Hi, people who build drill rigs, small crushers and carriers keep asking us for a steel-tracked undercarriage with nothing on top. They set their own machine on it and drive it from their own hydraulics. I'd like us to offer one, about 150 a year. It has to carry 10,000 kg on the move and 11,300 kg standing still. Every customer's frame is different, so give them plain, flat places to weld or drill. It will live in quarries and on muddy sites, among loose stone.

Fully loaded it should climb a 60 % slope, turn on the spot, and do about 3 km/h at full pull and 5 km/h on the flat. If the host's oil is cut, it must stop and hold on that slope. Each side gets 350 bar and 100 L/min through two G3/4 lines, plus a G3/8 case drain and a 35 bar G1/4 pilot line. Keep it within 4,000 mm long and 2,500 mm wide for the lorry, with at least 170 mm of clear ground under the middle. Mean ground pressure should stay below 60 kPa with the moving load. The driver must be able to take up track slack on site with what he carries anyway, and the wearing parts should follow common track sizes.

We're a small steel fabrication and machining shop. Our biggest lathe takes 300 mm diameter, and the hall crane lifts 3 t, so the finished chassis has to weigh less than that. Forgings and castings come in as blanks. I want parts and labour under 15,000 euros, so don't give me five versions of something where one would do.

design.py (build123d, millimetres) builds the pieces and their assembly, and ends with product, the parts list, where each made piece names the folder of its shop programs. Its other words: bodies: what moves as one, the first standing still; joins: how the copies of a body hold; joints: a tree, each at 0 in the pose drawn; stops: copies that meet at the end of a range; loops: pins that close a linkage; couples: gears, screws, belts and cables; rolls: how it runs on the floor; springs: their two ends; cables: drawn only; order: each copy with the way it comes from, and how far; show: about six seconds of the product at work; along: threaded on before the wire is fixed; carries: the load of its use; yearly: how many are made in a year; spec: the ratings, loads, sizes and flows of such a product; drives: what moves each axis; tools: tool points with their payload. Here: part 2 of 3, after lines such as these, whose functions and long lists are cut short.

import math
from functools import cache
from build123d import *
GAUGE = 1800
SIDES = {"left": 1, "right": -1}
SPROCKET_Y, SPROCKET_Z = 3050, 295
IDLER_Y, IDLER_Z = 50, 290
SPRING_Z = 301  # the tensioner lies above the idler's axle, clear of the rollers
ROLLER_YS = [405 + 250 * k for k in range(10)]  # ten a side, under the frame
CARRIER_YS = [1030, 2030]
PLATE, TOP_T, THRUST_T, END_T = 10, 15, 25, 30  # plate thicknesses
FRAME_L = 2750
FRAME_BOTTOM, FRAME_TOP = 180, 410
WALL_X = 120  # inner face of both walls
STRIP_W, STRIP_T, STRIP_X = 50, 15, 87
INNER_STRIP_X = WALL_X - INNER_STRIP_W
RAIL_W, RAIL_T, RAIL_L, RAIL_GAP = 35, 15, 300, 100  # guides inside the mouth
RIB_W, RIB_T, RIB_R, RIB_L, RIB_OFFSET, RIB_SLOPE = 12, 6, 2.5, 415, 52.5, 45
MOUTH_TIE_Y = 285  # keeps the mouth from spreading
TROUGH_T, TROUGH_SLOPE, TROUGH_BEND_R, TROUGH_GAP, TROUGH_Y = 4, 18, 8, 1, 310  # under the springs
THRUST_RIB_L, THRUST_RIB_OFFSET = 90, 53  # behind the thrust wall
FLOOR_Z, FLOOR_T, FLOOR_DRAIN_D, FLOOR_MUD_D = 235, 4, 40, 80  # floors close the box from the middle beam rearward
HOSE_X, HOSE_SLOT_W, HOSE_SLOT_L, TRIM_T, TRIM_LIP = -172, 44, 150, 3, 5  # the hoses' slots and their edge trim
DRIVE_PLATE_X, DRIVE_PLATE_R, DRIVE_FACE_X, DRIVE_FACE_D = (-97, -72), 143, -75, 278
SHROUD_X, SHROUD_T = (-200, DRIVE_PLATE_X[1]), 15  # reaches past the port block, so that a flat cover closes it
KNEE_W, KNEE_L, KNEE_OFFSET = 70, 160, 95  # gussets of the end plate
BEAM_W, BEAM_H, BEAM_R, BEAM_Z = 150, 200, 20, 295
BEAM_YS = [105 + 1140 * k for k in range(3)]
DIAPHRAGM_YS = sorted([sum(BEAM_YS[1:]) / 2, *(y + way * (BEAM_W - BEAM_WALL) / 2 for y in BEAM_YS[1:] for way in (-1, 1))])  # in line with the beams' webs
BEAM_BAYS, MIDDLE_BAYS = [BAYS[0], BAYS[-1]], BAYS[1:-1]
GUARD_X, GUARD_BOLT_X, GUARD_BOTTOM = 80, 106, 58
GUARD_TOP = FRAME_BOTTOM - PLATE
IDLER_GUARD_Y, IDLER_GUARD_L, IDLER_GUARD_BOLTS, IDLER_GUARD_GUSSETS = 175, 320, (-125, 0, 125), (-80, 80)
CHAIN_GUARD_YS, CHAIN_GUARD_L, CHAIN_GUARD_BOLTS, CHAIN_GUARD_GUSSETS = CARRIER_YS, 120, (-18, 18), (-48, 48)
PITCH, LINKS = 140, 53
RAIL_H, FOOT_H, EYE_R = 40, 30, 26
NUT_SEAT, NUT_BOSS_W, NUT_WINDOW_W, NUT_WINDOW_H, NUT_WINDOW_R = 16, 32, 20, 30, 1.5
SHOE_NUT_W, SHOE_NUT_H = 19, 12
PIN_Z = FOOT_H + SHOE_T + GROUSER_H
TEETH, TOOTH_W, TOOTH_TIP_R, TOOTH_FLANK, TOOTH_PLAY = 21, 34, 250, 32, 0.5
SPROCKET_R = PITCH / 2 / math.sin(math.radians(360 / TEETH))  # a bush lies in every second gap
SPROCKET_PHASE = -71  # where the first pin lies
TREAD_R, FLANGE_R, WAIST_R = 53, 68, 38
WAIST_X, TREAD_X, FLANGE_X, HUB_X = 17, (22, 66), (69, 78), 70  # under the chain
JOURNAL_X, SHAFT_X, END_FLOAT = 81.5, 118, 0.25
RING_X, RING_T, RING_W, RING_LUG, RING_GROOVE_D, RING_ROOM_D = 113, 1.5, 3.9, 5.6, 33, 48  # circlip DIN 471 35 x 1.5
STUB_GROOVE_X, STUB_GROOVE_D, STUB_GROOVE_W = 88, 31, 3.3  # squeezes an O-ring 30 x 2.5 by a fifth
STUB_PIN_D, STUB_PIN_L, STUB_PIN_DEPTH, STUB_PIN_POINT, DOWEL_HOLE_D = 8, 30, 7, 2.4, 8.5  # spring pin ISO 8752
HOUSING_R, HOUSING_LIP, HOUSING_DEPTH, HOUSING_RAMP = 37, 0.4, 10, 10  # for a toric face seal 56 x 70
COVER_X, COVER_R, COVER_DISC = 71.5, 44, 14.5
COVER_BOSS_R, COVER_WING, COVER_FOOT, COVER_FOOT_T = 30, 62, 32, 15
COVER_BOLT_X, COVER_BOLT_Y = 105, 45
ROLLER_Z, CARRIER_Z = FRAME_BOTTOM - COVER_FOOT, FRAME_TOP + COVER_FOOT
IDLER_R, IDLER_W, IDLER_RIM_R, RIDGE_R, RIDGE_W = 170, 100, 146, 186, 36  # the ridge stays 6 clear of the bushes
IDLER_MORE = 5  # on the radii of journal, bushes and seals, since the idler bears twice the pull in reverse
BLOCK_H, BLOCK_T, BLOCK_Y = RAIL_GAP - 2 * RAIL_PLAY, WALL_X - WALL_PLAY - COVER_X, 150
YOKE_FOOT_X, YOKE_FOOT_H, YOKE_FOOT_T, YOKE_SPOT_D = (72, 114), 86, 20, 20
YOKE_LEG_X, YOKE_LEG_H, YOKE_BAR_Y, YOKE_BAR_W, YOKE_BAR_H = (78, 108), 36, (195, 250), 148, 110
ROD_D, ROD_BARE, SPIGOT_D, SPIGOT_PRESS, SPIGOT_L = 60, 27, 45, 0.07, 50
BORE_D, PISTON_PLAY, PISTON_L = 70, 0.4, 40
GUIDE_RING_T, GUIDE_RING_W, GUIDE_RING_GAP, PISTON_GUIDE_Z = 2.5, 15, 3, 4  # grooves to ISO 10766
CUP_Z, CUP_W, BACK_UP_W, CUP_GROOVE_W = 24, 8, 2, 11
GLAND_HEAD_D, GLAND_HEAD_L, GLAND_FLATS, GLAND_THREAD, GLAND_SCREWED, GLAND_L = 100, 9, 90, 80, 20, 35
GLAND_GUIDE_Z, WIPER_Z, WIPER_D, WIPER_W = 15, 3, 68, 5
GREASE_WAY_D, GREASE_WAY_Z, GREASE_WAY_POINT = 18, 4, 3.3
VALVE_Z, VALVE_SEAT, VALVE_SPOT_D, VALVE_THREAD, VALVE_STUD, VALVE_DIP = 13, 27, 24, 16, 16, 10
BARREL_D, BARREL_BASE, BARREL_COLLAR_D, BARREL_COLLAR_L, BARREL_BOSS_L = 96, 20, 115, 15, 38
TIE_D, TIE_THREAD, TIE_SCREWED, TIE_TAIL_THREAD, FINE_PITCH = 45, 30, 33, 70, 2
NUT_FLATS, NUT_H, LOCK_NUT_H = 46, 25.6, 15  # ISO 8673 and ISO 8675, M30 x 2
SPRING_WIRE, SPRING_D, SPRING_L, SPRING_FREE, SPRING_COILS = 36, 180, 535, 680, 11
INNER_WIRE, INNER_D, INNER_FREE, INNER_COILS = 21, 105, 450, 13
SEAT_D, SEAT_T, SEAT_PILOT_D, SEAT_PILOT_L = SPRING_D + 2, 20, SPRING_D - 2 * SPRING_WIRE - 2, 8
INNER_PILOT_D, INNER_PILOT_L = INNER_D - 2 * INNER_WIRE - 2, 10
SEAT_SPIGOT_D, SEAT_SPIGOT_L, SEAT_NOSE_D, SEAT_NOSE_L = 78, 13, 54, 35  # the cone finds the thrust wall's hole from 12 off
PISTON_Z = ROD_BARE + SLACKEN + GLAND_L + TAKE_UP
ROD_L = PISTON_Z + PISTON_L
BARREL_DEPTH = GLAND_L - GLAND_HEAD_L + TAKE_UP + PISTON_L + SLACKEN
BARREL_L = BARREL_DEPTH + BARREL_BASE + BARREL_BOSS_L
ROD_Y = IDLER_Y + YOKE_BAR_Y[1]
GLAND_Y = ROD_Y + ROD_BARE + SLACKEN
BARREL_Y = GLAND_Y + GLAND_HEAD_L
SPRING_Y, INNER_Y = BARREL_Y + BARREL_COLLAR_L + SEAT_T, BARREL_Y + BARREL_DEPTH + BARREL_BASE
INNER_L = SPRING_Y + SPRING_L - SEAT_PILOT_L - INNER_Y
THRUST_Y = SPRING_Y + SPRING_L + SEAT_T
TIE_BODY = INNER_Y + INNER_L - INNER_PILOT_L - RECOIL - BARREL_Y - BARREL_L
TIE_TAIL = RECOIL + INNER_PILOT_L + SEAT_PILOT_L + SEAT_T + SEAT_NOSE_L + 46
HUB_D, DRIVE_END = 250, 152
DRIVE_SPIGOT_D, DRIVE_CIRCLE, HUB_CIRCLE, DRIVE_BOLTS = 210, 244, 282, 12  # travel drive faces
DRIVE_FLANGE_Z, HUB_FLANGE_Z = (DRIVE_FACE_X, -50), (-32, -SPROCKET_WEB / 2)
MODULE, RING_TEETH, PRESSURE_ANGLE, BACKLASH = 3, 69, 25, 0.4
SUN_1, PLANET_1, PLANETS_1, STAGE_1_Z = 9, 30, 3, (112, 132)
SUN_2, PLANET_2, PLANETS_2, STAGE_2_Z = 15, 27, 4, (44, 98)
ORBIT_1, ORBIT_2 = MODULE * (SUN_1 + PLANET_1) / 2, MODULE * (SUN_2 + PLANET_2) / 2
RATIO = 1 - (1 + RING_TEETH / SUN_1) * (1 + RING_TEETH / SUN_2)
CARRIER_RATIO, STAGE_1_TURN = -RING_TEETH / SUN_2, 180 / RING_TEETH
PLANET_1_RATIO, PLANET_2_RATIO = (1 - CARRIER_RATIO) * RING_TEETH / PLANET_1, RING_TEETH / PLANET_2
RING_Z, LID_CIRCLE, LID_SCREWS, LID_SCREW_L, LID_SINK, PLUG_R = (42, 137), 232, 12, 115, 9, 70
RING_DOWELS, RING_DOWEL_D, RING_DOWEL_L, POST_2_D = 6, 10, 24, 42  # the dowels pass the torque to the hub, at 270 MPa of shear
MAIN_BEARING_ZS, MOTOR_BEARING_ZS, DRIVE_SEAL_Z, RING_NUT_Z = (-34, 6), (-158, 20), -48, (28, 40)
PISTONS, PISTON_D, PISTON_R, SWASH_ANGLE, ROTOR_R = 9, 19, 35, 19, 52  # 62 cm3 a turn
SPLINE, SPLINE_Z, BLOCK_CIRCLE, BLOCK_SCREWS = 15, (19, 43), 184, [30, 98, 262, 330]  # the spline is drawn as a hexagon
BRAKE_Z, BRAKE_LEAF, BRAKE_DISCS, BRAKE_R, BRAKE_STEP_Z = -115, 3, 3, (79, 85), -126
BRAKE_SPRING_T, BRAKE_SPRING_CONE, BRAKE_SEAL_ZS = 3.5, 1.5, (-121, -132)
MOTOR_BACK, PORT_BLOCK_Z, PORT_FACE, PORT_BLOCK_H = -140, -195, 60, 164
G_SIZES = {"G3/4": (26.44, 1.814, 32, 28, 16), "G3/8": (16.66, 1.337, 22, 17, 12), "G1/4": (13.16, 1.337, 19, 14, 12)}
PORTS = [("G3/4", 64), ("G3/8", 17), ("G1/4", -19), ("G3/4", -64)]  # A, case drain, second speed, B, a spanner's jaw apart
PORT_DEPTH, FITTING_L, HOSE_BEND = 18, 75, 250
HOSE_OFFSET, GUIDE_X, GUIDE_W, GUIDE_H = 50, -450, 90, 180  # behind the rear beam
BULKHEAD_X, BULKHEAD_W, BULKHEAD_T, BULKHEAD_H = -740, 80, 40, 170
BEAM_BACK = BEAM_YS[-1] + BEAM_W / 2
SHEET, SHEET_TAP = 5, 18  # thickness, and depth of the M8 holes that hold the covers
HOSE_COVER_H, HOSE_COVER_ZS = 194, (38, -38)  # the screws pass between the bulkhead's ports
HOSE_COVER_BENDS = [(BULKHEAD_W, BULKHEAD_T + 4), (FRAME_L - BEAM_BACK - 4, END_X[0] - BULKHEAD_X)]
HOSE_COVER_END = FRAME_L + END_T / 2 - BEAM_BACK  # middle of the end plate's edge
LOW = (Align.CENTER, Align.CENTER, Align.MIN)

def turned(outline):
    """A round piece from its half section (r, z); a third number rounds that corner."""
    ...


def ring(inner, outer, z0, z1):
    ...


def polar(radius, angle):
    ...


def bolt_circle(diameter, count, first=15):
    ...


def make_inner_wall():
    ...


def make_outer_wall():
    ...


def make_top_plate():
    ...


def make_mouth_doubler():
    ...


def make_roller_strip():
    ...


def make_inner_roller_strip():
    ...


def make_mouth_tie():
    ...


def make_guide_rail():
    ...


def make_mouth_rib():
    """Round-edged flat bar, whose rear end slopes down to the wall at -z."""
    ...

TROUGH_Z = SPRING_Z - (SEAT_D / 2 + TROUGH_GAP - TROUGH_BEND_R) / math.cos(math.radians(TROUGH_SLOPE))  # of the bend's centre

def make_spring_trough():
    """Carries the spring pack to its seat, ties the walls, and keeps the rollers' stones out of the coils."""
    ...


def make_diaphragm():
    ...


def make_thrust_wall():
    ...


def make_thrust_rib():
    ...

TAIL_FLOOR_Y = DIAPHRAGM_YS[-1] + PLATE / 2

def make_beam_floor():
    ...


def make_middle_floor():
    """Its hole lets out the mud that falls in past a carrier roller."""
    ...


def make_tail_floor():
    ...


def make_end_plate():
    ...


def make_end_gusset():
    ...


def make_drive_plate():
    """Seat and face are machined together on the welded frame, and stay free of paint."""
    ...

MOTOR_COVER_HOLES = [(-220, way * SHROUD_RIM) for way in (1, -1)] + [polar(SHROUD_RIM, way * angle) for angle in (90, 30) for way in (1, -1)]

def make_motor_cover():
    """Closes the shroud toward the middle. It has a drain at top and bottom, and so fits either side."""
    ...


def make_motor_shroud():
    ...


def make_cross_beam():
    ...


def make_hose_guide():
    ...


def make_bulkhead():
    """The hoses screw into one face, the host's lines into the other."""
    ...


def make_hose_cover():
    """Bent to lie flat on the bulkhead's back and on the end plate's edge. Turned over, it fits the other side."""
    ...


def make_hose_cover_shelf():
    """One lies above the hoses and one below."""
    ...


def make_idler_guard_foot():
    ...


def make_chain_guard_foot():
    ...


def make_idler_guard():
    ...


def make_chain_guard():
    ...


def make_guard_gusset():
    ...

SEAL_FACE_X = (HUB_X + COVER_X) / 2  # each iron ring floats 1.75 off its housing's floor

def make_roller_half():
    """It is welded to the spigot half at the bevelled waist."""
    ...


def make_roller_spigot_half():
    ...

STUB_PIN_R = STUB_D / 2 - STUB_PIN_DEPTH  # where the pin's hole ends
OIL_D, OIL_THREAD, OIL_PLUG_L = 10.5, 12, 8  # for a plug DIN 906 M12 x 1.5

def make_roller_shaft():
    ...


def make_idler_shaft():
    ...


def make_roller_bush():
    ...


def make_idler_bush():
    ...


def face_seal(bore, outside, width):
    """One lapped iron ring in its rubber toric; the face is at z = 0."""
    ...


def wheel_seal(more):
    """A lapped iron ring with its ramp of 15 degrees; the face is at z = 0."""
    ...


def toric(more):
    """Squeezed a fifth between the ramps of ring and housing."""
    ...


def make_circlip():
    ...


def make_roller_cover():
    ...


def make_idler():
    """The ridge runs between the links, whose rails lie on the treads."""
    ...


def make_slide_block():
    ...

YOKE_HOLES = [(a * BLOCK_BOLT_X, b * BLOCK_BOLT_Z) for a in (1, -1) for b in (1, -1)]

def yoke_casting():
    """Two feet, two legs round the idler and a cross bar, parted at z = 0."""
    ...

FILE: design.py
def make_yoke():
    with BuildPart() as yoke:
        add(yoke_casting())
        with Locations((0, BLOCK_Y, 0)):  # feet and back are milled flat
            Box(3 * YOKE_FOOT_X[1], YOKE_BAR_Y[1] - BLOCK_Y, 2 * YOKE_FOOT_H, align=(Align.CENTER, Align.MIN, Align.CENTER), mode=Mode.INTERSECT)
        with Locations(Plane.ZX.offset(YOKE_BAR_Y[1])):
            with Locations((SPRING_Z - IDLER_Z, 0)):
                CounterSinkHole(SPIGOT_D / 2, SPIGOT_D / 2 + 1, counter_sink_angle=90)
            with Locations(*[(z, x) for x, z in YOKE_HOLES]):
                CounterBoreHole(13.5 / 2, YOKE_SPOT_D / 2, YOKE_BAR_Y[1] - BLOCK_Y - YOKE_FOOT_T)
    return yoke.part


ROD_R, SPIGOT_R, PISTON_LAND_R = ROD_D / 2, (SPIGOT_D + SPIGOT_PRESS) / 2, (BORE_D - PISTON_PLAY) / 2
ROD_OUTSIDE = [(SPIGOT_R - 1, -SPIGOT_L), (SPIGOT_R, 2 - SPIGOT_L), (SPIGOT_R, 0), (ROD_R - 1, 0), (ROD_R, 3), (ROD_R, PISTON_Z), (PISTON_LAND_R, PISTON_Z), (PISTON_LAND_R, ROD_L - 2), (PISTON_LAND_R - 1, ROD_L)]
# radius, start and width of the grooves for the guide ring and the U-cup
ROD_GROOVES = [(BORE_D / 2 - GUIDE_RING_T, PISTON_Z + PISTON_GUIDE_Z, GUIDE_RING_W + 0.2), (ROD_R, PISTON_Z + CUP_Z, CUP_GROOVE_W)]


def make_piston_rod():
    """Grease goes in at the side and through the rod into the cylinder. The piston's back meets the gland at the end of the take-up."""
    with BuildPart() as rod:
        add(turned([(0, -SPIGOT_L), *ROD_OUTSIDE, (0, ROD_L)]))
        for radius, z, width in ROD_GROOVES:
            add(ring(radius, BORE_D, z, z + width), mode=Mode.SUBTRACT)
        add(turned([(0, GREASE_WAY_Z - GREASE_WAY_POINT), (GREASE_WAY_D / 2, GREASE_WAY_Z), (GREASE_WAY_D / 2, ROD_L), (0, ROD_L)]), mode=Mode.SUBTRACT)
        with BuildSketch(Plane.YZ):
            with Locations((0, VALVE_Z)):
                Circle(VALVE_THREAD / 2)  # M16 x 1.5
        extrude(amount=ROD_D, mode=Mode.SUBTRACT)
        with BuildSketch(Plane.YZ.offset(VALVE_SEAT)):
            with Locations((0, VALVE_Z)):
                Circle(VALVE_SPOT_D / 2)
        extrude(amount=ROD_D, mode=Mode.SUBTRACT)
    return rod.part


def guide_ring(inner):
    """Split, so that it springs into its groove."""
    with BuildPart() as band:
        add(ring(inner, inner + GUIDE_RING_T - 0.05, 0, GUIDE_RING_W))
        Box(BORE_D, GUIDE_RING_GAP, GUIDE_RING_W, align=(Align.MIN, Align.CENTER, Align.MIN), mode=Mode.SUBTRACT)
    return band.part


def make_rod_seal():
    """A U-cup that opens toward the grease; its lips are drawn 0.7 into groove and bore."""
    inner, outer, middle = ROD_R, BORE_D / 2, (ROD_R + BORE_D / 2) / 2
    return turned([(inner + 0.1, 0), (outer - 0.1, 0), (outer - 0.1, 3), (outer + 0.7, CUP_W - 1), (middle + 1.4, CUP_W), (middle + 0.4, 4), (middle - 0.4, 4), (middle - 1.4, CUP_W), (inner - 0.7, CUP_W - 1), (inner + 0.1, 3)])


def make_back_up_ring():
    return ring(ROD_R, BORE_D / 2 - 0.02, 0, BACK_UP_W)


def make_wiper():
    """Its lip faces the mud, and lets the air from behind the piston out."""
    return turned([(ROD_R - 0.4, 0), (WIPER_D / 2, 0), (WIPER_D / 2, WIPER_W), (ROD_R + 0.8, WIPER_W), (ROD_R + 0.8, 3)])


GLAND_RELIEF_R, GLAND_RELIEF_L, GLAND_BORE_R = GLAND_THREAD / 2 - 1.5, 4, ROD_R + 0.3
GLAND_PILOT_R, GLAND_PILOT_Z = BORE_D / 2 - 0.03, GLAND_HEAD_L + GLAND_SCREWED
GLAND_OUTSIDE = [(GLAND_PILOT_R - 0.5, GLAND_L), (GLAND_PILOT_R, GLAND_L - 0.5), (GLAND_PILOT_R, GLAND_PILOT_Z), (GLAND_RELIEF_R, GLAND_PILOT_Z), (GLAND_THREAD / 2, GLAND_PILOT_Z - 1.5),
                 (GLAND_THREAD / 2, GLAND_HEAD_L), (GLAND_HEAD_D / 2, GLAND_HEAD_L), (GLAND_HEAD_D / 2, 1), (GLAND_HEAD_D / 2 - 1, 0)]
GLAND_GROOVES = [(WIPER_D / 2, WIPER_Z, WIPER_W + 0.2), (ROD_R + GUIDE_RING_T, GLAND_GUIDE_Z, GUIDE_RING_W + 0.2)]


def make_gland():
    """Shuts the bore against mud, guides the rod and keeps it in."""
    with BuildPart() as gland:
        add(turned([*GLAND_OUTSIDE, (GLAND_BORE_R, 0), (GLAND_BORE_R, GLAND_L - 0.5), (GLAND_BORE_R + 0.5, GLAND_L)]))
        add(ring(GLAND_RELIEF_R, GLAND_HEAD_D, GLAND_HEAD_L, GLAND_HEAD_L + GLAND_RELIEF_L), mode=Mode.SUBTRACT)
        for radius, z, width in GLAND_GROOVES:
            add(ring(ROD_R, radius, z, z + width), mode=Mode.SUBTRACT)
        Box(GLAND_FLATS, 2 * GLAND_HEAD_D, GLAND_L, align=LOW, mode=Mode.INTERSECT)  # spanner flats
    return gland.part


BARREL_SHOULDER = BARREL_DEPTH + BARREL_BASE
BARREL_OUTSIDE = [(BARREL_COLLAR_D / 2 - 1, 0), (BARREL_COLLAR_D / 2, 1), (BARREL_COLLAR_D / 2, BARREL_COLLAR_L), (BARREL_D / 2, BARREL_COLLAR_L), (BARREL_D / 2, BARREL_SHOULDER - 1), (BARREL_D / 2 - 1, BARREL_SHOULDER),
                  (INNER_PILOT_D / 2, BARREL_SHOULDER), (INNER_PILOT_D / 2, BARREL_L - 3), (INNER_PILOT_D / 2 - 3, BARREL_L)]
BARREL_RELIEF_Z = (GLAND_SCREWED - 3, GLAND_SCREWED + 1)
BARREL_INSIDE = [(BORE_D / 2, BARREL_DEPTH), (BORE_D / 2, BARREL_RELIEF_Z[1] + 2.5), (BORE_D / 2 + 1, BARREL_RELIEF_Z[1]), (GLAND_THREAD / 2, BARREL_RELIEF_Z[1]), (GLAND_THREAD / 2, 0)]
BARREL_THREAD, BARREL_DRILLED = TIE_SCREWED + 4, TIE_SCREWED + 10


def make_grease_cylinder():
    """The outer spring pushes on its collar, the inner one on its base."""
    with BuildPart() as barrel:
        add(turned([*BARREL_OUTSIDE, (0, BARREL_L), (0, BARREL_DEPTH), *BARREL_INSIDE]))  # M80 x 2 in the mouth
        add(ring(0, GLAND_THREAD / 2 + 0.3, *BARREL_RELIEF_Z), mode=Mode.SUBTRACT)
        with Locations((0, 0, BARREL_L)):
            Hole(TIE_THREAD / 2, BARREL_THREAD)  # M30 x 2
            Hole((TIE_THREAD - FINE_PITCH) / 2, BARREL_DRILLED)
    return barrel.part


TIE_R, TIE_RELIEF, TIE_FLATS = TIE_THREAD / 2, (TIE_THREAD / 2 - 1.5, 5), (41, 20, 40)
TIE_OUTSIDE = [(TIE_R - 1.5, -TIE_SCREWED), (TIE_R, 1.5 - TIE_SCREWED), (TIE_R, 0), (TIE_D / 2, 0), (TIE_D / 2, TIE_BODY), (TIE_R, TIE_BODY), (TIE_R, TIE_BODY + TIE_TAIL - 1.5), (TIE_R - 1.5, TIE_BODY + TIE_TAIL)]


def make_tie_rod():
    """Its nuts hold the springs' preload, and its shoulder ends the recoil."""
    across, start, end = TIE_FLATS
    with BuildPart() as rod:
        add(turned([(0, -TIE_SCREWED), *TIE_OUTSIDE, (0, TIE_BODY + TIE_TAIL)]))
        add(ring(TIE_RELIEF[0], TIE_D, -TIE_RELIEF[1], 0), mode=Mode.SUBTRACT)
        with Locations(*[(way * (across + TIE_D) / 2, 0, start) for way in (1, -1)]):  # spanner flats
            Box(TIE_D, TIE_D, end - start, align=LOW, mode=Mode.SUBTRACT)
    return rod.part


# The outer spring bears on z = 0 of both seats, round the pilot. Their rims are bevelled to ride into the trough.
SEAT_BEVEL = 5
SEAT_FRONT = [(SEAT_PILOT_D / 2 - 1, SEAT_PILOT_L), (SEAT_PILOT_D / 2, SEAT_PILOT_L - 1), (SEAT_PILOT_D / 2, 0), (SEAT_D / 2 - 3, 0), (SEAT_D / 2, -3), (SEAT_D / 2, SEAT_BEVEL - SEAT_T), (SEAT_D / 2 - SEAT_BEVEL, -SEAT_T)]
FRONT_SEAT_BORE = [(BARREL_D / 2 + 1.25, -SEAT_T), (BARREL_D / 2 + 0.25, 1 - SEAT_T), (BARREL_D / 2 + 0.25, SEAT_PILOT_L)]
REAR_SEAT_TOP, REAR_SEAT_END, REAR_SEAT_BORE = SEAT_PILOT_L + INNER_PILOT_L, -SEAT_T - SEAT_NOSE_L, TIE_THREAD + 1
REAR_SEAT_PILOT = [(INNER_PILOT_D / 2 - 1, REAR_SEAT_TOP), (INNER_PILOT_D / 2, REAR_SEAT_TOP - 1), (INNER_PILOT_D / 2, SEAT_PILOT_L)]
REAR_SEAT_SPIGOT = [(SEAT_SPIGOT_D / 2, -SEAT_T), (SEAT_SPIGOT_D / 2, -SEAT_T - SEAT_SPIGOT_L), (SEAT_NOSE_D / 2, REAR_SEAT_END)]


def make_front_seat():
    return turned(SEAT_FRONT + FRONT_SEAT_BORE)


def make_rear_seat():
    return turned(REAR_SEAT_PILOT + SEAT_FRONT + REAR_SEAT_SPIGOT + [(REAR_SEAT_BORE / 2, REAR_SEAT_END), (REAR_SEAT_BORE / 2, REAR_SEAT_TOP)])


# Two nested springs of opposite hands, shot-peened and preset, give 95 kN fitted and 126 kN on the stop.
# In reverse the idler bears 74 kN on the rated grade, and 125 kN with the drive stalled.
def make_recoil_spring():
    # 76 to 96 kN; its coils are drawn as a tube
    return ring(SPRING_D / 2 - SPRING_WIRE, SPRING_D / 2, 0, SPRING_L)


def make_inner_spring():
    # 19 to 29 kN; its coils are drawn as a tube
    return ring(INNER_D / 2 - INNER_WIRE, INNER_D / 2, 0, INNER_L)


# ================================================================ bought: travel drive, inside
def involute(teeth, backlash, tip=0.8, root=1.0):
    """Stub teeth, the first one on +x."""
    pitch = MODULE * teeth / 2
    base = pitch * math.cos(math.radians(PRESSURE_ANGLE))
    roll = lambda r: math.degrees(math.tan(math.acos(base / r)) - math.acos(base / r))
    low, high = max(base, pitch - root * MODULE), pitch + tip * MODULE
    flank = [(r, 90 / teeth - math.degrees(backlash / 2 / pitch) + roll(pitch) - roll(r)) for r in (low, (low + high) / 2, high)]
    edges = []
    for k in range(teeth):
        middle = 360 * k / teeth
        up, down = [polar(r, middle - a) for r, a in flank], [polar(r, middle + a) for r, a in reversed(flank)]
        foot, next_foot = (polar(pitch - root * MODULE, a) for a in (middle + flank[0][1], middle + 360 / teeth - flank[0][1]))
        corners = [down[-1], *([foot, next_foot] if low > pitch - root * MODULE else []), polar(low, middle + 360 / teeth - flank[0][1])]
        edges += [Edge.make_three_point_arc(*up), Edge.make_line(up[-1], down[0]), Edge.make_three_point_arc(*down), *map(Edge.make_line, corners, corners[1:])]
    return Face(Wire(edges))


def gear(teeth, z0, z1, bore=0):
    with BuildPart() as wheel:
        extrude(Pos(0, 0, z0) * involute(teeth, BACKLASH), amount=z1 - z0, dir=(0, 0, 1))
        if bore:
            Hole(bore / 2)
    return wheel.part


def post(radius, z0, z1):
    """A planet's pin with its thrust cap."""
    return turned([(0, z0), (radius, z0), (radius, z1 + 0.2), (radius + 6, z1 + 0.2), (radius + 6, z1 + 3), (0, z1 + 3)])


BLOCK_HOLES = [polar(BLOCK_CIRCLE / 2, angle) for angle in BLOCK_SCREWS]
DOWEL_PLACES = [(x, y, RING_Z[0]) for x, y in bolt_circle(LID_CIRCLE, RING_DOWELS, 0)]


def make_drive_casing():
    seat, (back, face), (small, large) = DRIVE_SPIGOT_D / 2 - 0.03, DRIVE_FLANGE_Z, BRAKE_R
    stack, chamber, seal = BRAKE_Z + (2 * BRAKE_DISCS + 1) * BRAKE_LEAF, BRAKE_STEP_Z + 3, SPLINE_Z[1] - 0.5
    with BuildPart() as casing:
        add(turned([(large, MOTOR_BACK), (100, MOTOR_BACK), (100, DRIVE_PLATE_X[0] - 2), (seat, DRIVE_PLATE_X[0] + 1), (seat, back), (137, back), (137, face), (107.5, face), (107.5, DRIVE_SEAL_Z - 11),
                    (90, DRIVE_SEAL_Z - 11), (90, MAIN_BEARING_ZS[0]), (85, MAIN_BEARING_ZS[0]), (85, STAGE_2_Z[0] - 0.2), (14, STAGE_2_Z[0] - 0.2), (14, seal), (20, seal), (20, 35), (26, 35), (26, 20),
                    (60, 20), (60, stack), (small, stack), (small, chamber), (large, chamber)]))
        with PolarLocations(ORBIT_2, PLANETS_2):
            add(post(POST_2_D / 2, STAGE_2_Z[0] - 1, STAGE_2_Z[1]))
        with Locations(Plane(origin=(large, 0, chamber - 2), z_dir=(1, 0, -2))):  # travel pressure comes this way to release the brake
            Cylinder(3 / 2, 25, align=LOW, mode=Mode.SUBTRACT)
        with Locations(*[(x, y, back) for x, y in bolt_circle(DRIVE_CIRCLE, DRIVE_BOLTS)]):
            Cylinder(16 / 2, face - back, align=LOW, mode=Mode.SUBTRACT)  # M16
        with Locations(*[(x, y, MOTOR_BACK) for x, y in BLOCK_HOLES]):
            Cylinder(10 / 2, 22, align=LOW, mode=Mode.SUBTRACT)  # M10
    return casing.part


def make_port_block():
    """Closes the motor, and holds the counterbalance and second-speed valves."""
    with BuildPart() as block:
        add(ring(0, 100, MOTOR_BACK - 6, MOTOR_BACK))
        with BuildSketch(Plane.XY.offset(PORT_BLOCK_Z)):
            RectangleRounded(2 * PORT_FACE, PORT_BLOCK_H, 6)
        extrude(amount=MOTOR_BACK - PORT_BLOCK_Z)
        with Locations(Plane.XZ):
            with Locations((20, HOSE_X - 2)):  # spool caps
                Cylinder(18, PORT_BLOCK_H + 24)
        add(ring(0, 26, MOTOR_BEARING_ZS[0] - 2, MOTOR_BACK), mode=Mode.SUBTRACT)
        with Locations(*BLOCK_HOLES):
            Hole(10.5 / 2)
        for size, place in PORTS:
            with Locations(Plane(origin=(-PORT_FACE, place, HOSE_X), z_dir=(-1, 0, 0))):
                Hole(G_SIZES[size][0] / 2, PORT_DEPTH)
    return block.part


def make_valve_plate():
    with BuildPart() as plate:
        add(ring(20, ROTOR_R - 2, MOTOR_BACK, MOTOR_BACK + 5.9))
        add(ring(20, 26, MOTOR_BEARING_ZS[0] + 15, MOTOR_BACK))  # pilots in the bearing's bore
    return plate.part


def make_motor_rotor():
    # Shaft, cylinder block and pistons in one; the pistons' stroke is left out
    (rear, front), face = MOTOR_BEARING_ZS, -50
    piston = turned([(0, -126), (4, -126), (4, -95), (PISTON_D / 2 - 0.2, -95), (PISTON_D / 2 - 0.2, -34), (5, -31), (5, -28), (11, -26), (11, -22), (0, -22)])
    with BuildPart() as rotor:
        add(turned([(0, rear), (12.5, rear), (12.5, rear + 15), (16, rear + 15), (16, MOTOR_BACK + 6), (ROTOR_R, MOTOR_BACK + 6), (ROTOR_R, face), (16, face), (16, front), (12.5, front), (12.5, SPLINE_Z[1]), (0, SPLINE_Z[1])]))
        add(hexagon(SPLINE, *SPLINE_Z), mode=Mode.SUBTRACT)
        with PolarLocations(PISTON_R, PISTONS):
            with Locations((0, 0, face)):
                Hole(PISTON_D / 2, 75)
            add(piston)
    return rotor.part


def make_swash_plate():
    with BuildPart() as plate:
        add(ring(27, 60, -30, 20))
        split(bisect_by=Plane(origin=(0, 0, -5), z_dir=(0, *polar(1, 90 - SWASH_ANGLE))))
    return plate.part


def make_brake_seal(radius):
    # An O-ring, drawn as it fills its groove
    return ring(radius - 2.5, radius, 0, 3)


def make_brake_piston():
    """Oil at 30 bar on its step lifts it off the discs."""
    (small, large), back = BRAKE_R, MOTOR_BACK + BRAKE_SPRING_T + BRAKE_SPRING_CONE
    with BuildPart() as piston:
        add(turned([(ROTOR_R + 4, back), (large - 0.03, back), (large - 0.03, BRAKE_STEP_Z), (small - 0.03, BRAKE_STEP_Z), (small - 0.03, BRAKE_Z), (ROTOR_R + 4, BRAKE_Z)]))
        for radius, z in zip(BRAKE_R, BRAKE_SEAL_ZS):
            add(Pos(0, 0, z) * make_brake_seal(radius), mode=Mode.SUBTRACT)
    return piston.part


def make_brake_spring():
    """Its free cone of 3.5 is pressed to 1.5: 7.4 kN on six wet faces hold 345 N m, 16,400 at the sprocket."""
    cone, thick = BRAKE_SPRING_CONE, BRAKE_SPRING_T
    return turned([(60, MOTOR_BACK + cone), (BRAKE_R[1], MOTOR_BACK), (BRAKE_R[1], MOTOR_BACK + thick), (60, MOTOR_BACK + cone + thick)])


def make_brake_plate():
    return ring(ROTOR_R + 3, BRAKE_R[0], 0, BRAKE_LEAF)


def make_brake_disc():
    return ring(ROTOR_R, BRAKE_R[0] - 4, 0, BRAKE_LEAF)


def make_motor_bearing_inner():
    return ring(12.5, 16.8, 0, 15)


def make_motor_bearing_outer():
    return ring(16.9, 26, 0, 15)


def make_motor_seal():
    return ring(12.55, 20, SPLINE_Z[1] - 7.5, SPLINE_Z[1] - 0.5)


def make_first_sun():
    with BuildPart() as sun:
        add(gear(SUN_1, STAGE_1_Z[0] + 0.5, RING_Z[1] - 2.2))
        add(ring(0, 9, SPLINE_Z[1], STAGE_1_Z[0] + 1))
        add(hexagon(SPLINE, *SPLINE_Z))
    return sun.part


def make_first_planet():
    return gear(PLANET_1, STAGE_1_Z[0] + 0.2, STAGE_1_Z[1], 36.1)


def make_planet_carrier():
    with BuildPart() as carrier:
        add(ring(0, 80, STAGE_1_Z[0] - 9, STAGE_1_Z[0]))
        add(make_second_sun(), mode=Mode.SUBTRACT)  # splined to the sun's teeth
        add(ring(0, 12, STAGE_1_Z[0] - 9, STAGE_1_Z[0]), mode=Mode.SUBTRACT)
        with PolarLocations(ORBIT_1, PLANETS_1, STAGE_1_TURN):
            add(post(18, STAGE_1_Z[0] - 1, STAGE_1_Z[1]))
    return carrier.part


def make_second_sun():
    return gear(SUN_2, STAGE_2_Z[0], STAGE_1_Z[0], 18.2)


def make_second_planet():
    return gear(PLANET_2, *STAGE_2_Z, POST_2_D + 0.1)


def make_ring_gear():
    with BuildPart() as wheel:
        add(ring(0, HUB_D / 2 - 0.2, *RING_Z))
        extrude(Pos(0, 0, RING_Z[0]) * involute(RING_TEETH, -BACKLASH, 1.0, 0.8), amount=RING_Z[1] - RING_Z[0], dir=(0, 0, 1), mode=Mode.SUBTRACT)
        with Locations(*bolt_circle(LID_CIRCLE, LID_SCREWS)):
            Hole(9 / 2)
        with Locations(*DOWEL_PLACES):
            Cylinder(RING_DOWEL_D / 2, RING_DOWEL_L + 2, mode=Mode.SUBTRACT)
    return wheel.part


def make_drive_hub():
    outside, (back, face) = HUB_D / 2 - 0.03, HUB_FLANGE_Z
    with BuildPart() as hub:
        add(turned([(107.5, DRIVE_SEAL_Z + 1), (132, DRIVE_SEAL_Z + 1), (132, back), (154, back), (154, face), (outside, face), (outside, 12), (outside - 0.5, 14), (outside - 0.5, RING_Z[0]), (107.5, RING_Z[0]),
                    (107.5, MAIN_BEARING_ZS[1]), (102, MAIN_BEARING_ZS[1]), (102, MAIN_BEARING_ZS[0] + 22), (107.5, MAIN_BEARING_ZS[0] + 22)]))
        with Locations(*[(x, y, back) for x, y in bolt_circle(HUB_CIRCLE, DRIVE_BOLTS)]):
            Cylinder(14 / 2, face - back, align=LOW, mode=Mode.SUBTRACT)  # M14
        with Locations(*[(x, y, RING_Z[0]) for x, y in bolt_circle(LID_CIRCLE, LID_SCREWS)]):
            Hole(8 / 2, 18)  # M8
        with Locations(*DOWEL_PLACES):
            Cylinder(RING_DOWEL_D / 2, RING_DOWEL_L, mode=Mode.SUBTRACT)
    return hub.part


def make_drive_cover():
    with BuildPart() as lid:
        add(turned([(0, RING_Z[1] - 2), (15, RING_Z[1] - 2), (15, RING_Z[1]), (HUB_D / 2 - 0.2, RING_Z[1]), (HUB_D / 2 - 0.2, DRIVE_END - 1), (HUB_D / 2 - 1.2, DRIVE_END), (0, DRIVE_END)]))
        with Locations(*[(x, y, DRIVE_END) for x, y in bolt_circle(LID_CIRCLE, LID_SCREWS)]):
            CounterBoreHole(9 / 2, 14 / 2, LID_SINK)
        with Locations(*[(x, y, DRIVE_END) for x, y in bolt_circle(2 * PLUG_R, 2, 30)]):  # fill and drain
            Hole(16 / 2)
    return lid.part


def make_main_bearing_inner():
    return ring(85, 93, 0, 22)


def make_main_bearing_outer():
    return ring(93.1, 107.5, 0, 22)


def make_ring_nut():
    return ring(85, 92.5, *RING_NUT_Z)


def make_drive_seal():
    return face_seal(186, 215, 11)


# ================================================================ bought: fasteners and fittings
def hexagon(across, z0, z1):
    with BuildPart() as head:
        with BuildSketch(Plane.XY.offset(z0)):
            RegularPolygon(across / 2, 6, major_radius=False)
        extrude(amount=z1 - z0)
    return head.part


def hex_bolt(d, length, across, head):
    """ISO 4017."""
    with BuildPart() as bolt:
        add(hexagon(across, 0, head))
        add(turned([(0, 0), (across, 0), (across, head - across * 0.3), (across / 2, head), (0, head)]), mode=Mode.INTERSECT)
        add(ring(0, d / 2, -length, 0))
    return bolt.part


def hex_nut(d, across, height):
    """ISO 8673 and ISO 8675."""
    with BuildPart() as nut:
        add(hexagon(across, 0, height))
        Hole(d / 2)
    return nut.part


def make_shoe_nut():
    """Square track nut M12. The link's window lets it turn 3 degrees, and its chamfers clear the window's corners."""
    with BuildPart() as nut:
        Box(SHOE_NUT_W, SHOE_NUT_W, SHOE_NUT_H, align=LOW)
        chamfer(nut.edges().group_by(Axis.Z)[0], NUT_WINDOW_R)
        add(turned([(0, 0), (SHOE_NUT_W, 0), (SHOE_NUT_W, SHOE_NUT_H - 5), (9, SHOE_NUT_H), (0, SHOE_NUT_H)]), mode=Mode.INTERSECT)
        Hole(12 / 2)
    return nut.part


def cap_screw(d, length, head_d, key):
    """ISO 4762."""
    with BuildPart() as screw:
        add(turned([(0, -length), (d / 2, -length), (d / 2, 0), (head_d / 2, 0), (head_d / 2, 0.9 * d), (head_d / 2 - 0.1 * d, d), (0, d)]))
        add(hexagon(key, d / 2, d), mode=Mode.SUBTRACT)
    return screw.part


def plug(d, length):
    # The taper of its thread is left out
    with BuildPart() as screw:
        add(ring(0, d / 2, -length, 0))
        add(hexagon(d / 2, -0.4 * d, 0), mode=Mode.SUBTRACT)
    return screw.part


def make_spring_pin():
    # ISO 8752, drawn as it is squeezed in its hole, with the slit shut
    outer = STUB_PIN_D / 2
    return turned([(outer - 1.5, 0), (outer - 0.4, 0), (outer, 2), (outer, STUB_PIN_L - 2), (outer - 0.4, STUB_PIN_L), (outer - 1.5, STUB_PIN_L)])


def o_ring(bore, cord):
    with BuildPart() as seal:
        Torus((bore + cord) / 2, cord / 2)
    return seal.part


def edge_trim(thickness):
    """A rubber channel that lines a hose slot in a plate of this thickness."""
    def slot(off):
        with BuildSketch() as outline:
            SlotOverall(HOSE_SLOT_L + 2 * off, HOSE_SLOT_W + 2 * off, rotation=90)
        return outline.sketch

    with BuildPart() as trim:
        extrude(slot(0), amount=thickness)
        extrude(slot(TRIM_LIP), amount=-TRIM_T)
        extrude(Pos(0, 0, thickness) * slot(TRIM_LIP), amount=TRIM_T)
        extrude(slot(-TRIM_T), amount=thickness + TRIM_T, both=True, mode=Mode.SUBTRACT)
    return trim.part


def make_grease_valve():
    with BuildPart() as valve:
        add(turned([(0, -VALVE_STUD), (VALVE_THREAD / 2, -VALVE_STUD), (VALVE_THREAD / 2, 0), (11, 0), (11, 4), (9, 4), (9, 62), (3, 62), (2.4, 70), (3.3, 73), (2, 76), (0, 76)]))
        add(hexagon(19, 42, 62))
    return valve.part


def hose_fitting(size):
    # Stud adaptor, its seal, swivel nut and crimped ferrule are drawn as one
    d, _, across, hose, stud = G_SIZES[size]
    with BuildPart() as fitting:
        add(turned([(0, -stud), (d / 2, -stud), (d / 2, 35), (hose / 2 + 2, 37), (hose / 2 + 2, FITTING_L), (0, FITTING_L)]))
        add(hexagon(across, 0, 12))
        add(hexagon(across, 16, 32))
        Hole(hose / 4)
    return fitting.part


# ================================================================ the lie of the chain
IDLER_PIN_R = math.hypot(IDLER_R + RAIL_H, PITCH / 2) + 0.15
UPPER_RUN_Z = CARRIER_Z + TREAD_R + RAIL_H + 0.15
TURN_PER_LINK = 2 * 360 / TEETH


def pin_line(idler_y):
    """The loop that the pins follow from under the sprocket, as stretches of (length, point at a share of it)."""
    def wrap(y, z, radius, start, end):
        return radius * math.radians(end - start), lambda t: complex(y, z) + complex(*polar(radius, start + t * (end - start)))

    def runs(*corners):
        return [(abs(b - a), lambda t, a=a, b=b: a + t * (b - a)) for a, b in zip(corners, corners[1:])]

    rear, front = wrap(SPROCKET_Y, SPROCKET_Z, SPROCKET_R, -90, 90), wrap(idler_y, IDLER_Z, IDLER_PIN_R, 91.5, 266.5)
    upper = runs(rear[1](1), complex(CARRIER_YS[-1] + PITCH, UPPER_RUN_Z), complex(CARRIER_YS[0] - PITCH, UPPER_RUN_Z), front[1](0))
    lower = runs(front[1](1), complex(ROLLER_YS[0] - PITCH, PIN_Z), complex(ROLLER_YS[-1] + PITCH, PIN_Z), rear[1](0))
    return [rear, *upper, front, *lower]


def lay_pins(idler_y, phase):
    """Steps the pitch off along the loop; gives the pins, and how far the last link overshoots the first pin."""
    stretches = pin_line(idler_y)
    whole = sum(length for length, _ in stretches)

    def point(run):
        run %= whole
        for length, along in stretches:
            if run <= length:
                break
            run -= length
        return along(run / length)

    start = run = SPROCKET_R * math.radians(phase + 90)
    pins = [point(run)]
    for _ in range(LINKS):
        run += PITCH
        for _ in range(6):
            run += PITCH - abs(point(run) - pins[-1])
        pins.append(point(run))
    return pins, run - start - whole


@cache
def chain(turn=0):
    """With the sprocket turned on: how far the spring gives, where the pins lie, and the links' slopes."""
    give = 0
    for _ in range(5):
        pins, over = lay_pins(IDLER_Y + give, SPROCKET_PHASE + turn)
        give -= over / 2
    slopes = [math.degrees(math.atan2((b - a).imag, (b - a).real)) for a, b in zip(pins, pins[1:])]
    return give, [(p.real, p.imag) for p in pins[:-1]], slopes


def bends(slopes):
    return [(slopes[k] - slopes[k - 1] + 180) % 360 - 180 for k in range(LINKS)]


_, PINS, SLOPES = chain()


# ================================================================ placing
def spot(side, x, y, z):
    return [side * (GAUGE / 2 + x), y, z]


def upright(side, x, thickness, y=0, z=0):
    """For a plate drawn in the side view, lying from x outward."""
    return Plane(spot(side, x + thickness * (side < 0), y, z), x_dir=(0, 1, 0), z_dir=(1, 0, 0)).location


def crosswise(side, y, thickness, x=0, z=0, way=1):
    """For a plate drawn in the end view, lying from y to the rear."""
    return Plane(spot(side, x, y + thickness * (side * way > 0), z), x_dir=(side * way, 0, 0), z_dir=(0, -side * way, 0)).location


def level(side, x, y, z, way=1):
    """For a flat piece whose x runs to the rear and whose y runs outward (way = 1) or inward."""
    return Plane(spot(side, x, y, z), x_dir=(0, 1, 0), z_dir=(0, 0, -side * way)).location


def outward(side, x, y, z, way=1, ahead=1):
    """For a round piece whose z runs outward (way = 1) or inward."""
    return Plane(spot(side, x, y, z), x_dir=(0, ahead, 0), z_dir=(side * way, 0, 0)).location


def lengthwise(side, y, way=1):
    """For the tensioner's pieces, whose z runs to the rear (way = 1) or the front."""
    return Plane(spot(side, 0, y, SPRING_Z), x_dir=(side, 0, 0), z_dir=(0, way, 0)).location


BOTH, HANDS = list(SIDES.values()), (1, -1)
OVER = Rot(180, 0, 0)
WHEELS = [(y, ROLLER_Z, 1) for y in ROLLER_YS] + [(y, CARRIER_Z, -1) for y in CARRIER_YS]  # y, z, and the way the feet face
ROLLERS = [(side, *wheel) for side in BOTH for wheel in WHEELS]
ROLLER_AXLES, IDLER_AXLES = [(side, y, z) for side, y, z, _ in ROLLERS], [(side, IDLER_Y, IDLER_Z) for side in BOTH]
AXLES = ROLLER_AXLES + IDLER_AXLES
GUARDS = {"Idler guard": [(side, way, IDLER_GUARD_Y) for side in BOTH for way in HANDS], "Chain guard": [(side, way, y) for side in BOTH for way in HANDS for y in CHAIN_GUARD_YS]}
GUARD_GUSSETS = {"Idler guard": IDLER_GUARD_GUSSETS, "Chain guard": CHAIN_GUARD_GUSSETS}
GUARD_BOLTS = {"Idler guard": IDLER_GUARD_BOLTS, "Chain guard": CHAIN_GUARD_BOLTS}
RAIL_ZS = [IDLER_Z + way * (RAIL_GAP + RAIL_T) / 2 for way in HANDS]
RODS = {side: lengthwise(side, ROD_Y) * Rot(0, 0, side * VALVE_DIP) for side in BOTH}  # turned so that the valve looks out of the window
SPROCKET_TURN = {side: side * SPROCKET_PHASE for side in BOTH}


def geared(side, ratio):
    """How far a part of the gear train stands turned."""
    return Rot(0, 0, SPROCKET_TURN[side] * ratio % 360)


def planet_places(sun, planet, count, orbit):
    """Each planet turned so that it meshes with the sun and the ring."""
    return [Pos(*polar(orbit, angle)) * Rot(0, 0, angle * (1 + sun / planet) + 180 + 180 / planet) for angle in (360 * k / count for k in range(count))]


def first_planets(side):
    return [geared(side, CARRIER_RATIO) * Rot(0, 0, STAGE_1_TURN) * place * geared(side, PLANET_1_RATIO) for place in planet_places(SUN_1, PLANET_1, PLANETS_1, ORBIT_1)]


def second_planets(side):
    return [place * geared(side, PLANET_2_RATIO) for place in planet_places(SUN_2, PLANET_2, PLANETS_2, ORBIT_2)]


DRIVES = {side: outward(side, 0, SPROCKET_Y, SPROCKET_Z) for side in BOTH}

if __name__ == "__main__":
    link_places = [Pos(*spot(side, 0, *pin)) * Rot(slope, 0, 0) for side in BOTH for pin, slope in zip(PINS, SLOPES)]
    covers = [outward(side, way * COVER_X, y, z, way, side * way * up) for side, y, z, up in ROLLERS for way in HANDS]
    hose_ends = {size: [end for side, drive in DRIVES.items() for kind, place in PORTS if kind == size
                        for end in (drive * Pos(-PORT_FACE, place, HOSE_X) * Rot(0, -90, 0), outward(side, BULKHEAD_X + BULKHEAD_T, BEAM_BACK + HOSE_OFFSET, SPROCKET_Z + side * place))] for size in G_SIZES}

    def copies(piece, places):
        return [place * piece for place in places]

    def in_drives(piece, *places, ratio=0):
        return copies(piece, [drive * geared(side, ratio) * place for side, drive in DRIVES.items() for place in places or [Pos()]])

    def on_hubs(piece, *places):
        return in_drives(piece, *places, ratio=1)

    def on_axles(piece, axles, x=0, turn=Pos()):
        return copies(piece, [outward(side, way * x, y, z, way) * turn for side, y, z in axles for way in HANDS])

    def on_rods(piece, place=Pos()):
        return copies(piece, [rod * place for rod in RODS.values()])

    def in_packs(piece, y, way=1):
        return copies(piece, [lengthwise(side, y, way) for side in BOTH])

    def on_links(piece, *places):
        return copies(piece, [link * place for link in link_places for place in places or [Pos()]])

    across = Rot(0, 90, 0)
    # A shaft's +y, where its pins go in, faces the rollers' feet and the slide blocks' noses.
    roller_shafts = [outward(side, 0, y, z, 1, side * up) for side, y, z, up in ROLLERS]
    idler_shafts = [outward(side, 0, y, z) * Rot(0, 0, 90) for side, y, z in IDLER_AXLES]
    toric_offset = (COVER_X - HUB_X + HOUSING_DEPTH) / 2
    hose_covers = [level(side, BULKHEAD_X, BEAM_BACK, SPROCKET_Z) for side in BOTH]
    hose_cover_screws = [Pos(BULKHEAD_W + SHEET, BULKHEAD_T / 2, z) * across for z in HOSE_COVER_ZS]
    hose_cover_screws += [Pos(HOSE_COVER_END, HOSE_COVER_BENDS[1][1] - SHEET, z) * Rot(90, 0, 0) for z in HOSE_COVER_ZS]
    assembly = Compound(children=[
        *copies(make_cross_beam(), [Pos(0, y, BEAM_Z) for y in BEAM_YS]),  # Cross beam
        *copies(make_outer_wall(), [upright(side, WALL_X, PLATE) for side in BOTH]),  # Outer wall
        *copies(make_inner_wall(), [upright(side, -WALL_X - PLATE, PLATE) for side in BOTH]),  # Inner wall
        *copies(make_top_plate(), [Pos(*spot(side, 0, 0, FRAME_TOP - TOP_T)) * Rot(0, 0, 90) for side in BOTH]),  # Top plate
        *copies(make_mouth_doubler(), [Pos(*spot(side, 0, 0, FRAME_TOP)) * Rot(0, 0, 90) for side in BOTH]),  # Mouth doubler
        *copies(make_roller_strip(), [level(side, STRIP_X, 0, FRAME_BOTTOM + STRIP_T / 2) for side in BOTH]),  # Roller strip
        *copies(make_inner_roller_strip(), [level(side, -INNER_STRIP_X, 0, FRAME_BOTTOM + STRIP_T / 2, -1) for side in BOTH]),  # Inner roller strip
        *copies(make_mouth_tie(), [Pos(*spot(side, (STRIP_X - INNER_STRIP_X) / 2, MOUTH_TIE_Y, FRAME_BOTTOM + STRIP_T / 2)) for side in BOTH]),  # Mouth tie
        *copies(make_spring_trough(), [Pos(*spot(side, 0, TROUGH_Y, TROUGH_Z)) for side in BOTH]),  # Spring trough
        *copies(make_guide_rail(), [Pos(*spot(side, way * (WALL_X - RAIL_W / 2), 0, z)) for side in BOTH for way in HANDS for z in RAIL_ZS]),  # Guide rail
        *copies(make_mouth_rib(), [Pos(*spot(side, WALL_X + PLATE + RIB_T / 2, 0, IDLER_Z + way * RIB_OFFSET)) * Rot(0, side * 90, 0) for side in BOTH for way in HANDS]),  # Mouth rib
        *copies(make_thrust_wall(), [crosswise(side, THRUST_Y, THRUST_T) for side in BOTH]),  # Thrust wall
        *copies(make_thrust_rib(), [Pos(*spot(side, 0, THRUST_Y + THRUST_T, SPRING_Z + way * THRUST_RIB_OFFSET - PLATE / 2)) for side in BOTH for way in HANDS]),  # Thrust rib
        *copies(make_beam_floor(), [Pos(*spot(side, 0, sum(bay) / 2, FLOOR_Z)) for side in BOTH for bay in BEAM_BAYS]),  # Beam floor
        *copies(make_middle_floor(), [Pos(*spot(side, 0, sum(bay) / 2, FLOOR_Z)) for side in BOTH for bay in MIDDLE_BAYS]),  # Middle floor
        *copies(make_tail_floor(), [Pos(*spot(side, 0, (TAIL_FLOOR_Y + FRAME_L) / 2, FLOOR_Z)) for side in BOTH]),  # Tail floor
        *copies(make_diaphragm(), [crosswise(side, y - PLATE / 2, PLATE) for side in BOTH for y in DIAPHRAGM_YS]),  # Diaphragm
        *copies(make_end_plate(), [crosswise(side, FRAME_L, END_T) for side in BOTH]),  # End plate
        *copies(make_end_gusset(), [Plane(spot(side, -WALL_X - PLATE, FRAME_L, SPROCKET_Z + way * KNEE_OFFSET + side * PLATE / 2), x_dir=(-side, 0, 0), z_dir=(0, 0, -side)).location for side in BOTH for way in HANDS]),  # End gusset
        *in_drives(make_drive_plate(), Pos(0, 0, DRIVE_PLATE_X[0])),  # Drive plate
        *in_drives(make_motor_shroud(), Pos(0, 0, SHROUD_X[0])),  # Motor shroud
        *in_drives(make_motor_cover(), Pos(0, 0, SHROUD_X[0] - SHEET)),  # Motor cover
        *in_drives(cap_screw(8, 20, 13, 6), *[Pos(x, y, SHROUD_X[0] - SHEET) * OVER for x, y in MOTOR_COVER_HOLES]),  # Motor cover screw
        *copies(make_hose_guide(), [outward(side, GUIDE_X, BEAM_BACK, SPROCKET_Z) for side in BOTH]),  # Hose guide
        *copies(make_bulkhead(), [outward(side, BULKHEAD_X, BEAM_BACK, SPROCKET_Z) for side in BOTH]),  # Bulkhead
        *copies(make_hose_cover(), hose_covers),  # Hose cover
        *copies(make_hose_cover_shelf(), [cover * Pos(0, 0, way * (HOSE_COVER_H - SHEET) / 2) for cover in hose_covers for way in HANDS]),  # Hose cover shelf
        *copies(cap_screw(8, 20, 13, 6), [cover * place for cover in hose_covers for place in hose_cover_screws]),  # Hose cover screw
        *copies(edge_trim(END_T), [crosswise(side, FRAME_L, END_T, HOSE_X, SPROCKET_Z) for side in BOTH]),  # End plate trim
        *copies(edge_trim(PLATE), [outward(side, GUIDE_X, BEAM_BACK + HOSE_OFFSET, SPROCKET_Z) for side in BOTH]),  # Guide trim
        *copies(make_idler_guard_foot(), [level(side, way * GUARD_X, y, GUARD_TOP + PLATE / 2, way) for side, way, y in GUARDS["Idler guard"]]),  # Idler guard foot
        *copies(make_chain_guard_foot(), [level(side, way * GUARD_X, y, GUARD_TOP + PLATE / 2, way) for side, way, y in GUARDS["Chain guard"]]),  # Chain guard foot
        *copies(make_idler_guard(), [upright(side, way * (GUARD_X + PLATE / 2) - PLATE / 2, PLATE, y) for side, way, y in GUARDS["Idler guard"]]),  # Idler guard
        *copies(make_chain_guard(), [upright(side, way * (GUARD_X + PLATE / 2) - PLATE / 2, PLATE, y) for side, way, y in GUARDS["Chain guard"]]),  # Chain guard
        *copies(make_guard_gusset(), [crosswise(side, y + at - PLATE / 2, PLATE, way * (GUARD_X + PLATE), GUARD_TOP, way) for kind in GUARDS for side, way, y in GUARDS[kind] for at in GUARD_GUSSETS[kind]]),  # Guard gusset
        *copies(cap_screw(12, 25, 18, 10), [Pos(*spot(side, way * GUARD_BOLT_X, y + at, GUARD_TOP)) * OVER for kind in GUARDS for side, way, y in GUARDS[kind] for at in GUARD_BOLTS[kind]]),  # Guard screw
        *copies(make_roller_half(), [outward(side, 0, y, z) for side, y, z in ROLLER_AXLES]),  # Roller half
        *copies(make_roller_spigot_half(), [outward(side, 0, y, z, -1) for side, y, z in ROLLER_AXLES]),  # Roller spigot half
        *copies(make_idler(), [outward(side, 0, IDLER_Y, IDLER_Z) for side in BOTH]),  # Idler
        *copies(make_roller_shaft(), roller_shafts),  # Roller shaft
        *copies(make_idler_shaft(), idler_shafts),  # Idler shaft
        *copies(make_spring_pin(), [shaft * Pos(0, STUB_PIN_R, way * COVER_BOLT_X) * Rot(-90, 0, 0) for shaft in roller_shafts + idler_shafts for way in HANDS]),  # Shaft pin
        *copies(plug(12, OIL_PLUG_L), [outward(side, SHAFT_X - 1, y, z) for side, y, z in AXLES]),  # Oil plug
        *on_axles(make_roller_bush(), ROLLER_AXLES),  # Roller bush
        *on_axles(make_idler_bush(), IDLER_AXLES),  # Idler bush
        *on_axles(wheel_seal(0), ROLLER_AXLES, SEAL_FACE_X, OVER),  # Roller turning seal ring
        *on_axles(wheel_seal(0), ROLLER_AXLES, SEAL_FACE_X),  # Roller fixed seal ring
        *on_axles(wheel_seal(IDLER_MORE), IDLER_AXLES, SEAL_FACE_X, OVER),  # Idler turning seal ring
        *on_axles(wheel_seal(IDLER_MORE), IDLER_AXLES, SEAL_FACE_X),  # Idler fixed seal ring
        *on_axles(toric(0), ROLLER_AXLES, SEAL_FACE_X - toric_offset),  # Roller turning toric
        *on_axles(toric(0), ROLLER_AXLES, SEAL_FACE_X + toric_offset),  # Roller fixed toric
        *on_axles(toric(IDLER_MORE), IDLER_AXLES, SEAL_FACE_X - toric_offset),  # Idler turning toric
        *on_axles(toric(IDLER_MORE), IDLER_AXLES, SEAL_FACE_X + toric_offset),  # Idler fixed toric
        *on_axles(o_ring(30, 2.5), AXLES, STUB_GROOVE_X + STUB_GROOVE_W / 2),  # Shaft seal
        *on_axles(make_circlip(), AXLES, RING_X),  # Circlip
        *copies(make_roller_cover(), covers),  # Roller cover
        *copies(hex_bolt(14, 30, 21, 8.8), [cover * Pos(way * COVER_BOLT_Y, COVER_FOOT - COVER_FOOT_T, COVER_BOLT_X - COVER_X) * Rot(90, 0, 0) for cover in covers for way in HANDS]),  # Roller bolt
        *on_axles(make_slide_block(), IDLER_AXLES, COVER_X),  # Slide block
        *copies(make_yoke(), [Pos(*spot(side, 0, IDLER_Y, IDLER_Z)) for side in BOTH]),  # Yoke
        *copies(cap_screw(12, 35, 18, 10), [Pos(*spot(side, x, IDLER_Y + BLOCK_Y + YOKE_FOOT_T, IDLER_Z + z)) * Rot(-90, 0, 0) for side in BOTH for x, z in YOKE_HOLES]),  # Yoke screw
        *on_rods(make_piston_rod()),  # Piston rod
        *on_rods(guide_ring(BORE_D / 2 - GUIDE_RING_T), Pos(0, 0, PISTON_Z + PISTON_GUIDE_Z)),  # Piston guide ring
        *on_rods(make_back_up_ring(), Pos(0, 0, PISTON_Z + CUP_Z)),  # Back-up ring
        *on_rods(make_rod_seal(), Pos(0, 0, PISTON_Z + CUP_Z + BACK_UP_W)),  # Rod seal
        *on_rods(make_grease_valve(), Pos(VALVE_SEAT, 0, VALVE_Z) * across),  # Grease valve
        *in_packs(make_gland(), GLAND_Y),  # Gland
        *in_packs(make_wiper(), GLAND_Y + WIPER_Z),  # Wiper
        *in_packs(guide_ring(ROD_R + 0.05), GLAND_Y + GLAND_GUIDE_Z),  # Rod guide ring
        *in_packs(make_grease_cylinder(), BARREL_Y),  # Grease cylinder
        *in_packs(make_tie_rod(), BARREL_Y + BARREL_L),  # Tie rod
        *in_packs(make_front_seat(), SPRING_Y),  # Front seat
        *in_packs(make_recoil_spring(), SPRING_Y),  # Recoil spring
        *in_packs(make_inner_spring(), INNER_Y),  # Inner spring
        *in_packs(make_rear_seat(), SPRING_Y + SPRING_L, -1),  # Rear seat
        *in_packs(hex_nut(TIE_THREAD, NUT_FLATS, NUT_H), THRUST_Y + SEAT_NOSE_L),  # Spring nut
        *in_packs(hex_nut(TIE_THREAD, NUT_FLATS, LOCK_NUT_H), THRUST_Y + SEAT_NOSE_L + NUT_H),  # Lock nut
        *in_drives(make_drive_casing()),  # Drive casing
        *in_drives(make_port_block()),  # Port block
        *in_drives(cap_screw(10, 25, 16, 8), *[Pos(x, y, MOTOR_BACK - 6) * OVER for x, y in BLOCK_HOLES]),  # Port block screw
        *in_drives(make_valve_plate()),  # Valve plate
        *in_drives(make_swash_plate()),  # Swash plate
        *in_drives(make_motor_rotor(), Rot(0, 0, STAGE_1_TURN), ratio=RATIO),  # Motor rotor
        *in_drives(make_motor_bearing_inner(), *[Pos(0, 0, z) for z in MOTOR_BEARING_ZS]),  # Motor bearing inner
        *in_drives(make_motor_bearing_outer(), *[Pos(0, 0, z) for z in MOTOR_BEARING_ZS]),  # Motor bearing outer
        *in_drives(make_motor_seal()),  # Motor seal
        *in_drives(make_brake_spring()),  # Brake spring
        *in_drives(make_brake_piston()),  # Brake piston
        *in_drives(make_brake_seal(BRAKE_R[0]), Pos(0, 0, BRAKE_SEAL_ZS[0])),  # Small brake seal
        *in_drives(make_brake_seal(BRAKE_R[1]), Pos(0, 0, BRAKE_SEAL_ZS[1])),  # Large brake seal
        *in_drives(make_brake_plate(), *[Pos(0, 0, BRAKE_Z + 2 * k * BRAKE_LEAF) for k in range(BRAKE_DISCS + 1)]),  # Brake plate
        *in_drives(make_brake_disc(), *[Pos(0, 0, BRAKE_Z + (2 * k + 1) * BRAKE_LEAF) for k in range(BRAKE_DISCS)]),  # Brake disc
        *in_drives(make_first_sun(), Rot(0, 0, STAGE_1_TURN), ratio=RATIO),  # First sun
        *copies(make_first_planet(), [drive * place for side, drive in DRIVES.items() for place in first_planets(side)]),  # First planet
        *in_drives(make_planet_carrier(), ratio=CARRIER_RATIO),  # Planet carrier
        *in_drives(make_second_sun(), ratio=CARRIER_RATIO),  # Second sun
        *copies(make_second_planet(), [drive * place for side, drive in DRIVES.items() for place in second_planets(side)]),  # Second planet
        *on_hubs(make_ring_gear()),  # Ring gear
        *on_hubs(ring(0, RING_DOWEL_D / 2, -RING_DOWEL_L / 2, RING_DOWEL_L / 2), *[Pos(*place) for place in DOWEL_PLACES]),  # Ring dowel
        *on_hubs(make_drive_hub()),  # Drive hub
        *on_hubs(make_drive_cover()),  # Drive cover
        *on_hubs(cap_screw(8, LID_SCREW_L, 13, 6), *[Pos(x, y, DRIVE_END - LID_SINK) for x, y in bolt_circle(LID_CIRCLE, LID_SCREWS)]),  # Cover screw
        *on_hubs(plug(16, 12), *[Pos(x, y, DRIVE_END - 1) for x, y in bolt_circle(2 * PLUG_R, 2, 30)]),  # Cover plug
        *in_drives(make_main_bearing_inner(), *[Pos(0, 0, z) for z in MAIN_BEARING_ZS]),  # Main bearing inner
        *in_drives(make_main_bearing_outer(), *[Pos(0, 0, z) for z in MAIN_BEARING_ZS]),  # Main bearing outer
        *in_drives(make_ring_nut()),  # Ring nut
        *in_drives(make_drive_seal(), Pos(0, 0, DRIVE_SEAL_Z) * OVER),  # Casing seal ring
        *in_drives(make_drive_seal(), Pos(0, 0, DRIVE_SEAL_Z)),  # Hub seal ring
        *in_drives(cap_screw(16, 45, 24, 14), *[Pos(x, y, DRIVE_PLATE_X[0]) * OVER for x, y in bolt_circle(DRIVE_CIRCLE, DRIVE_BOLTS)]),  # Drive screw
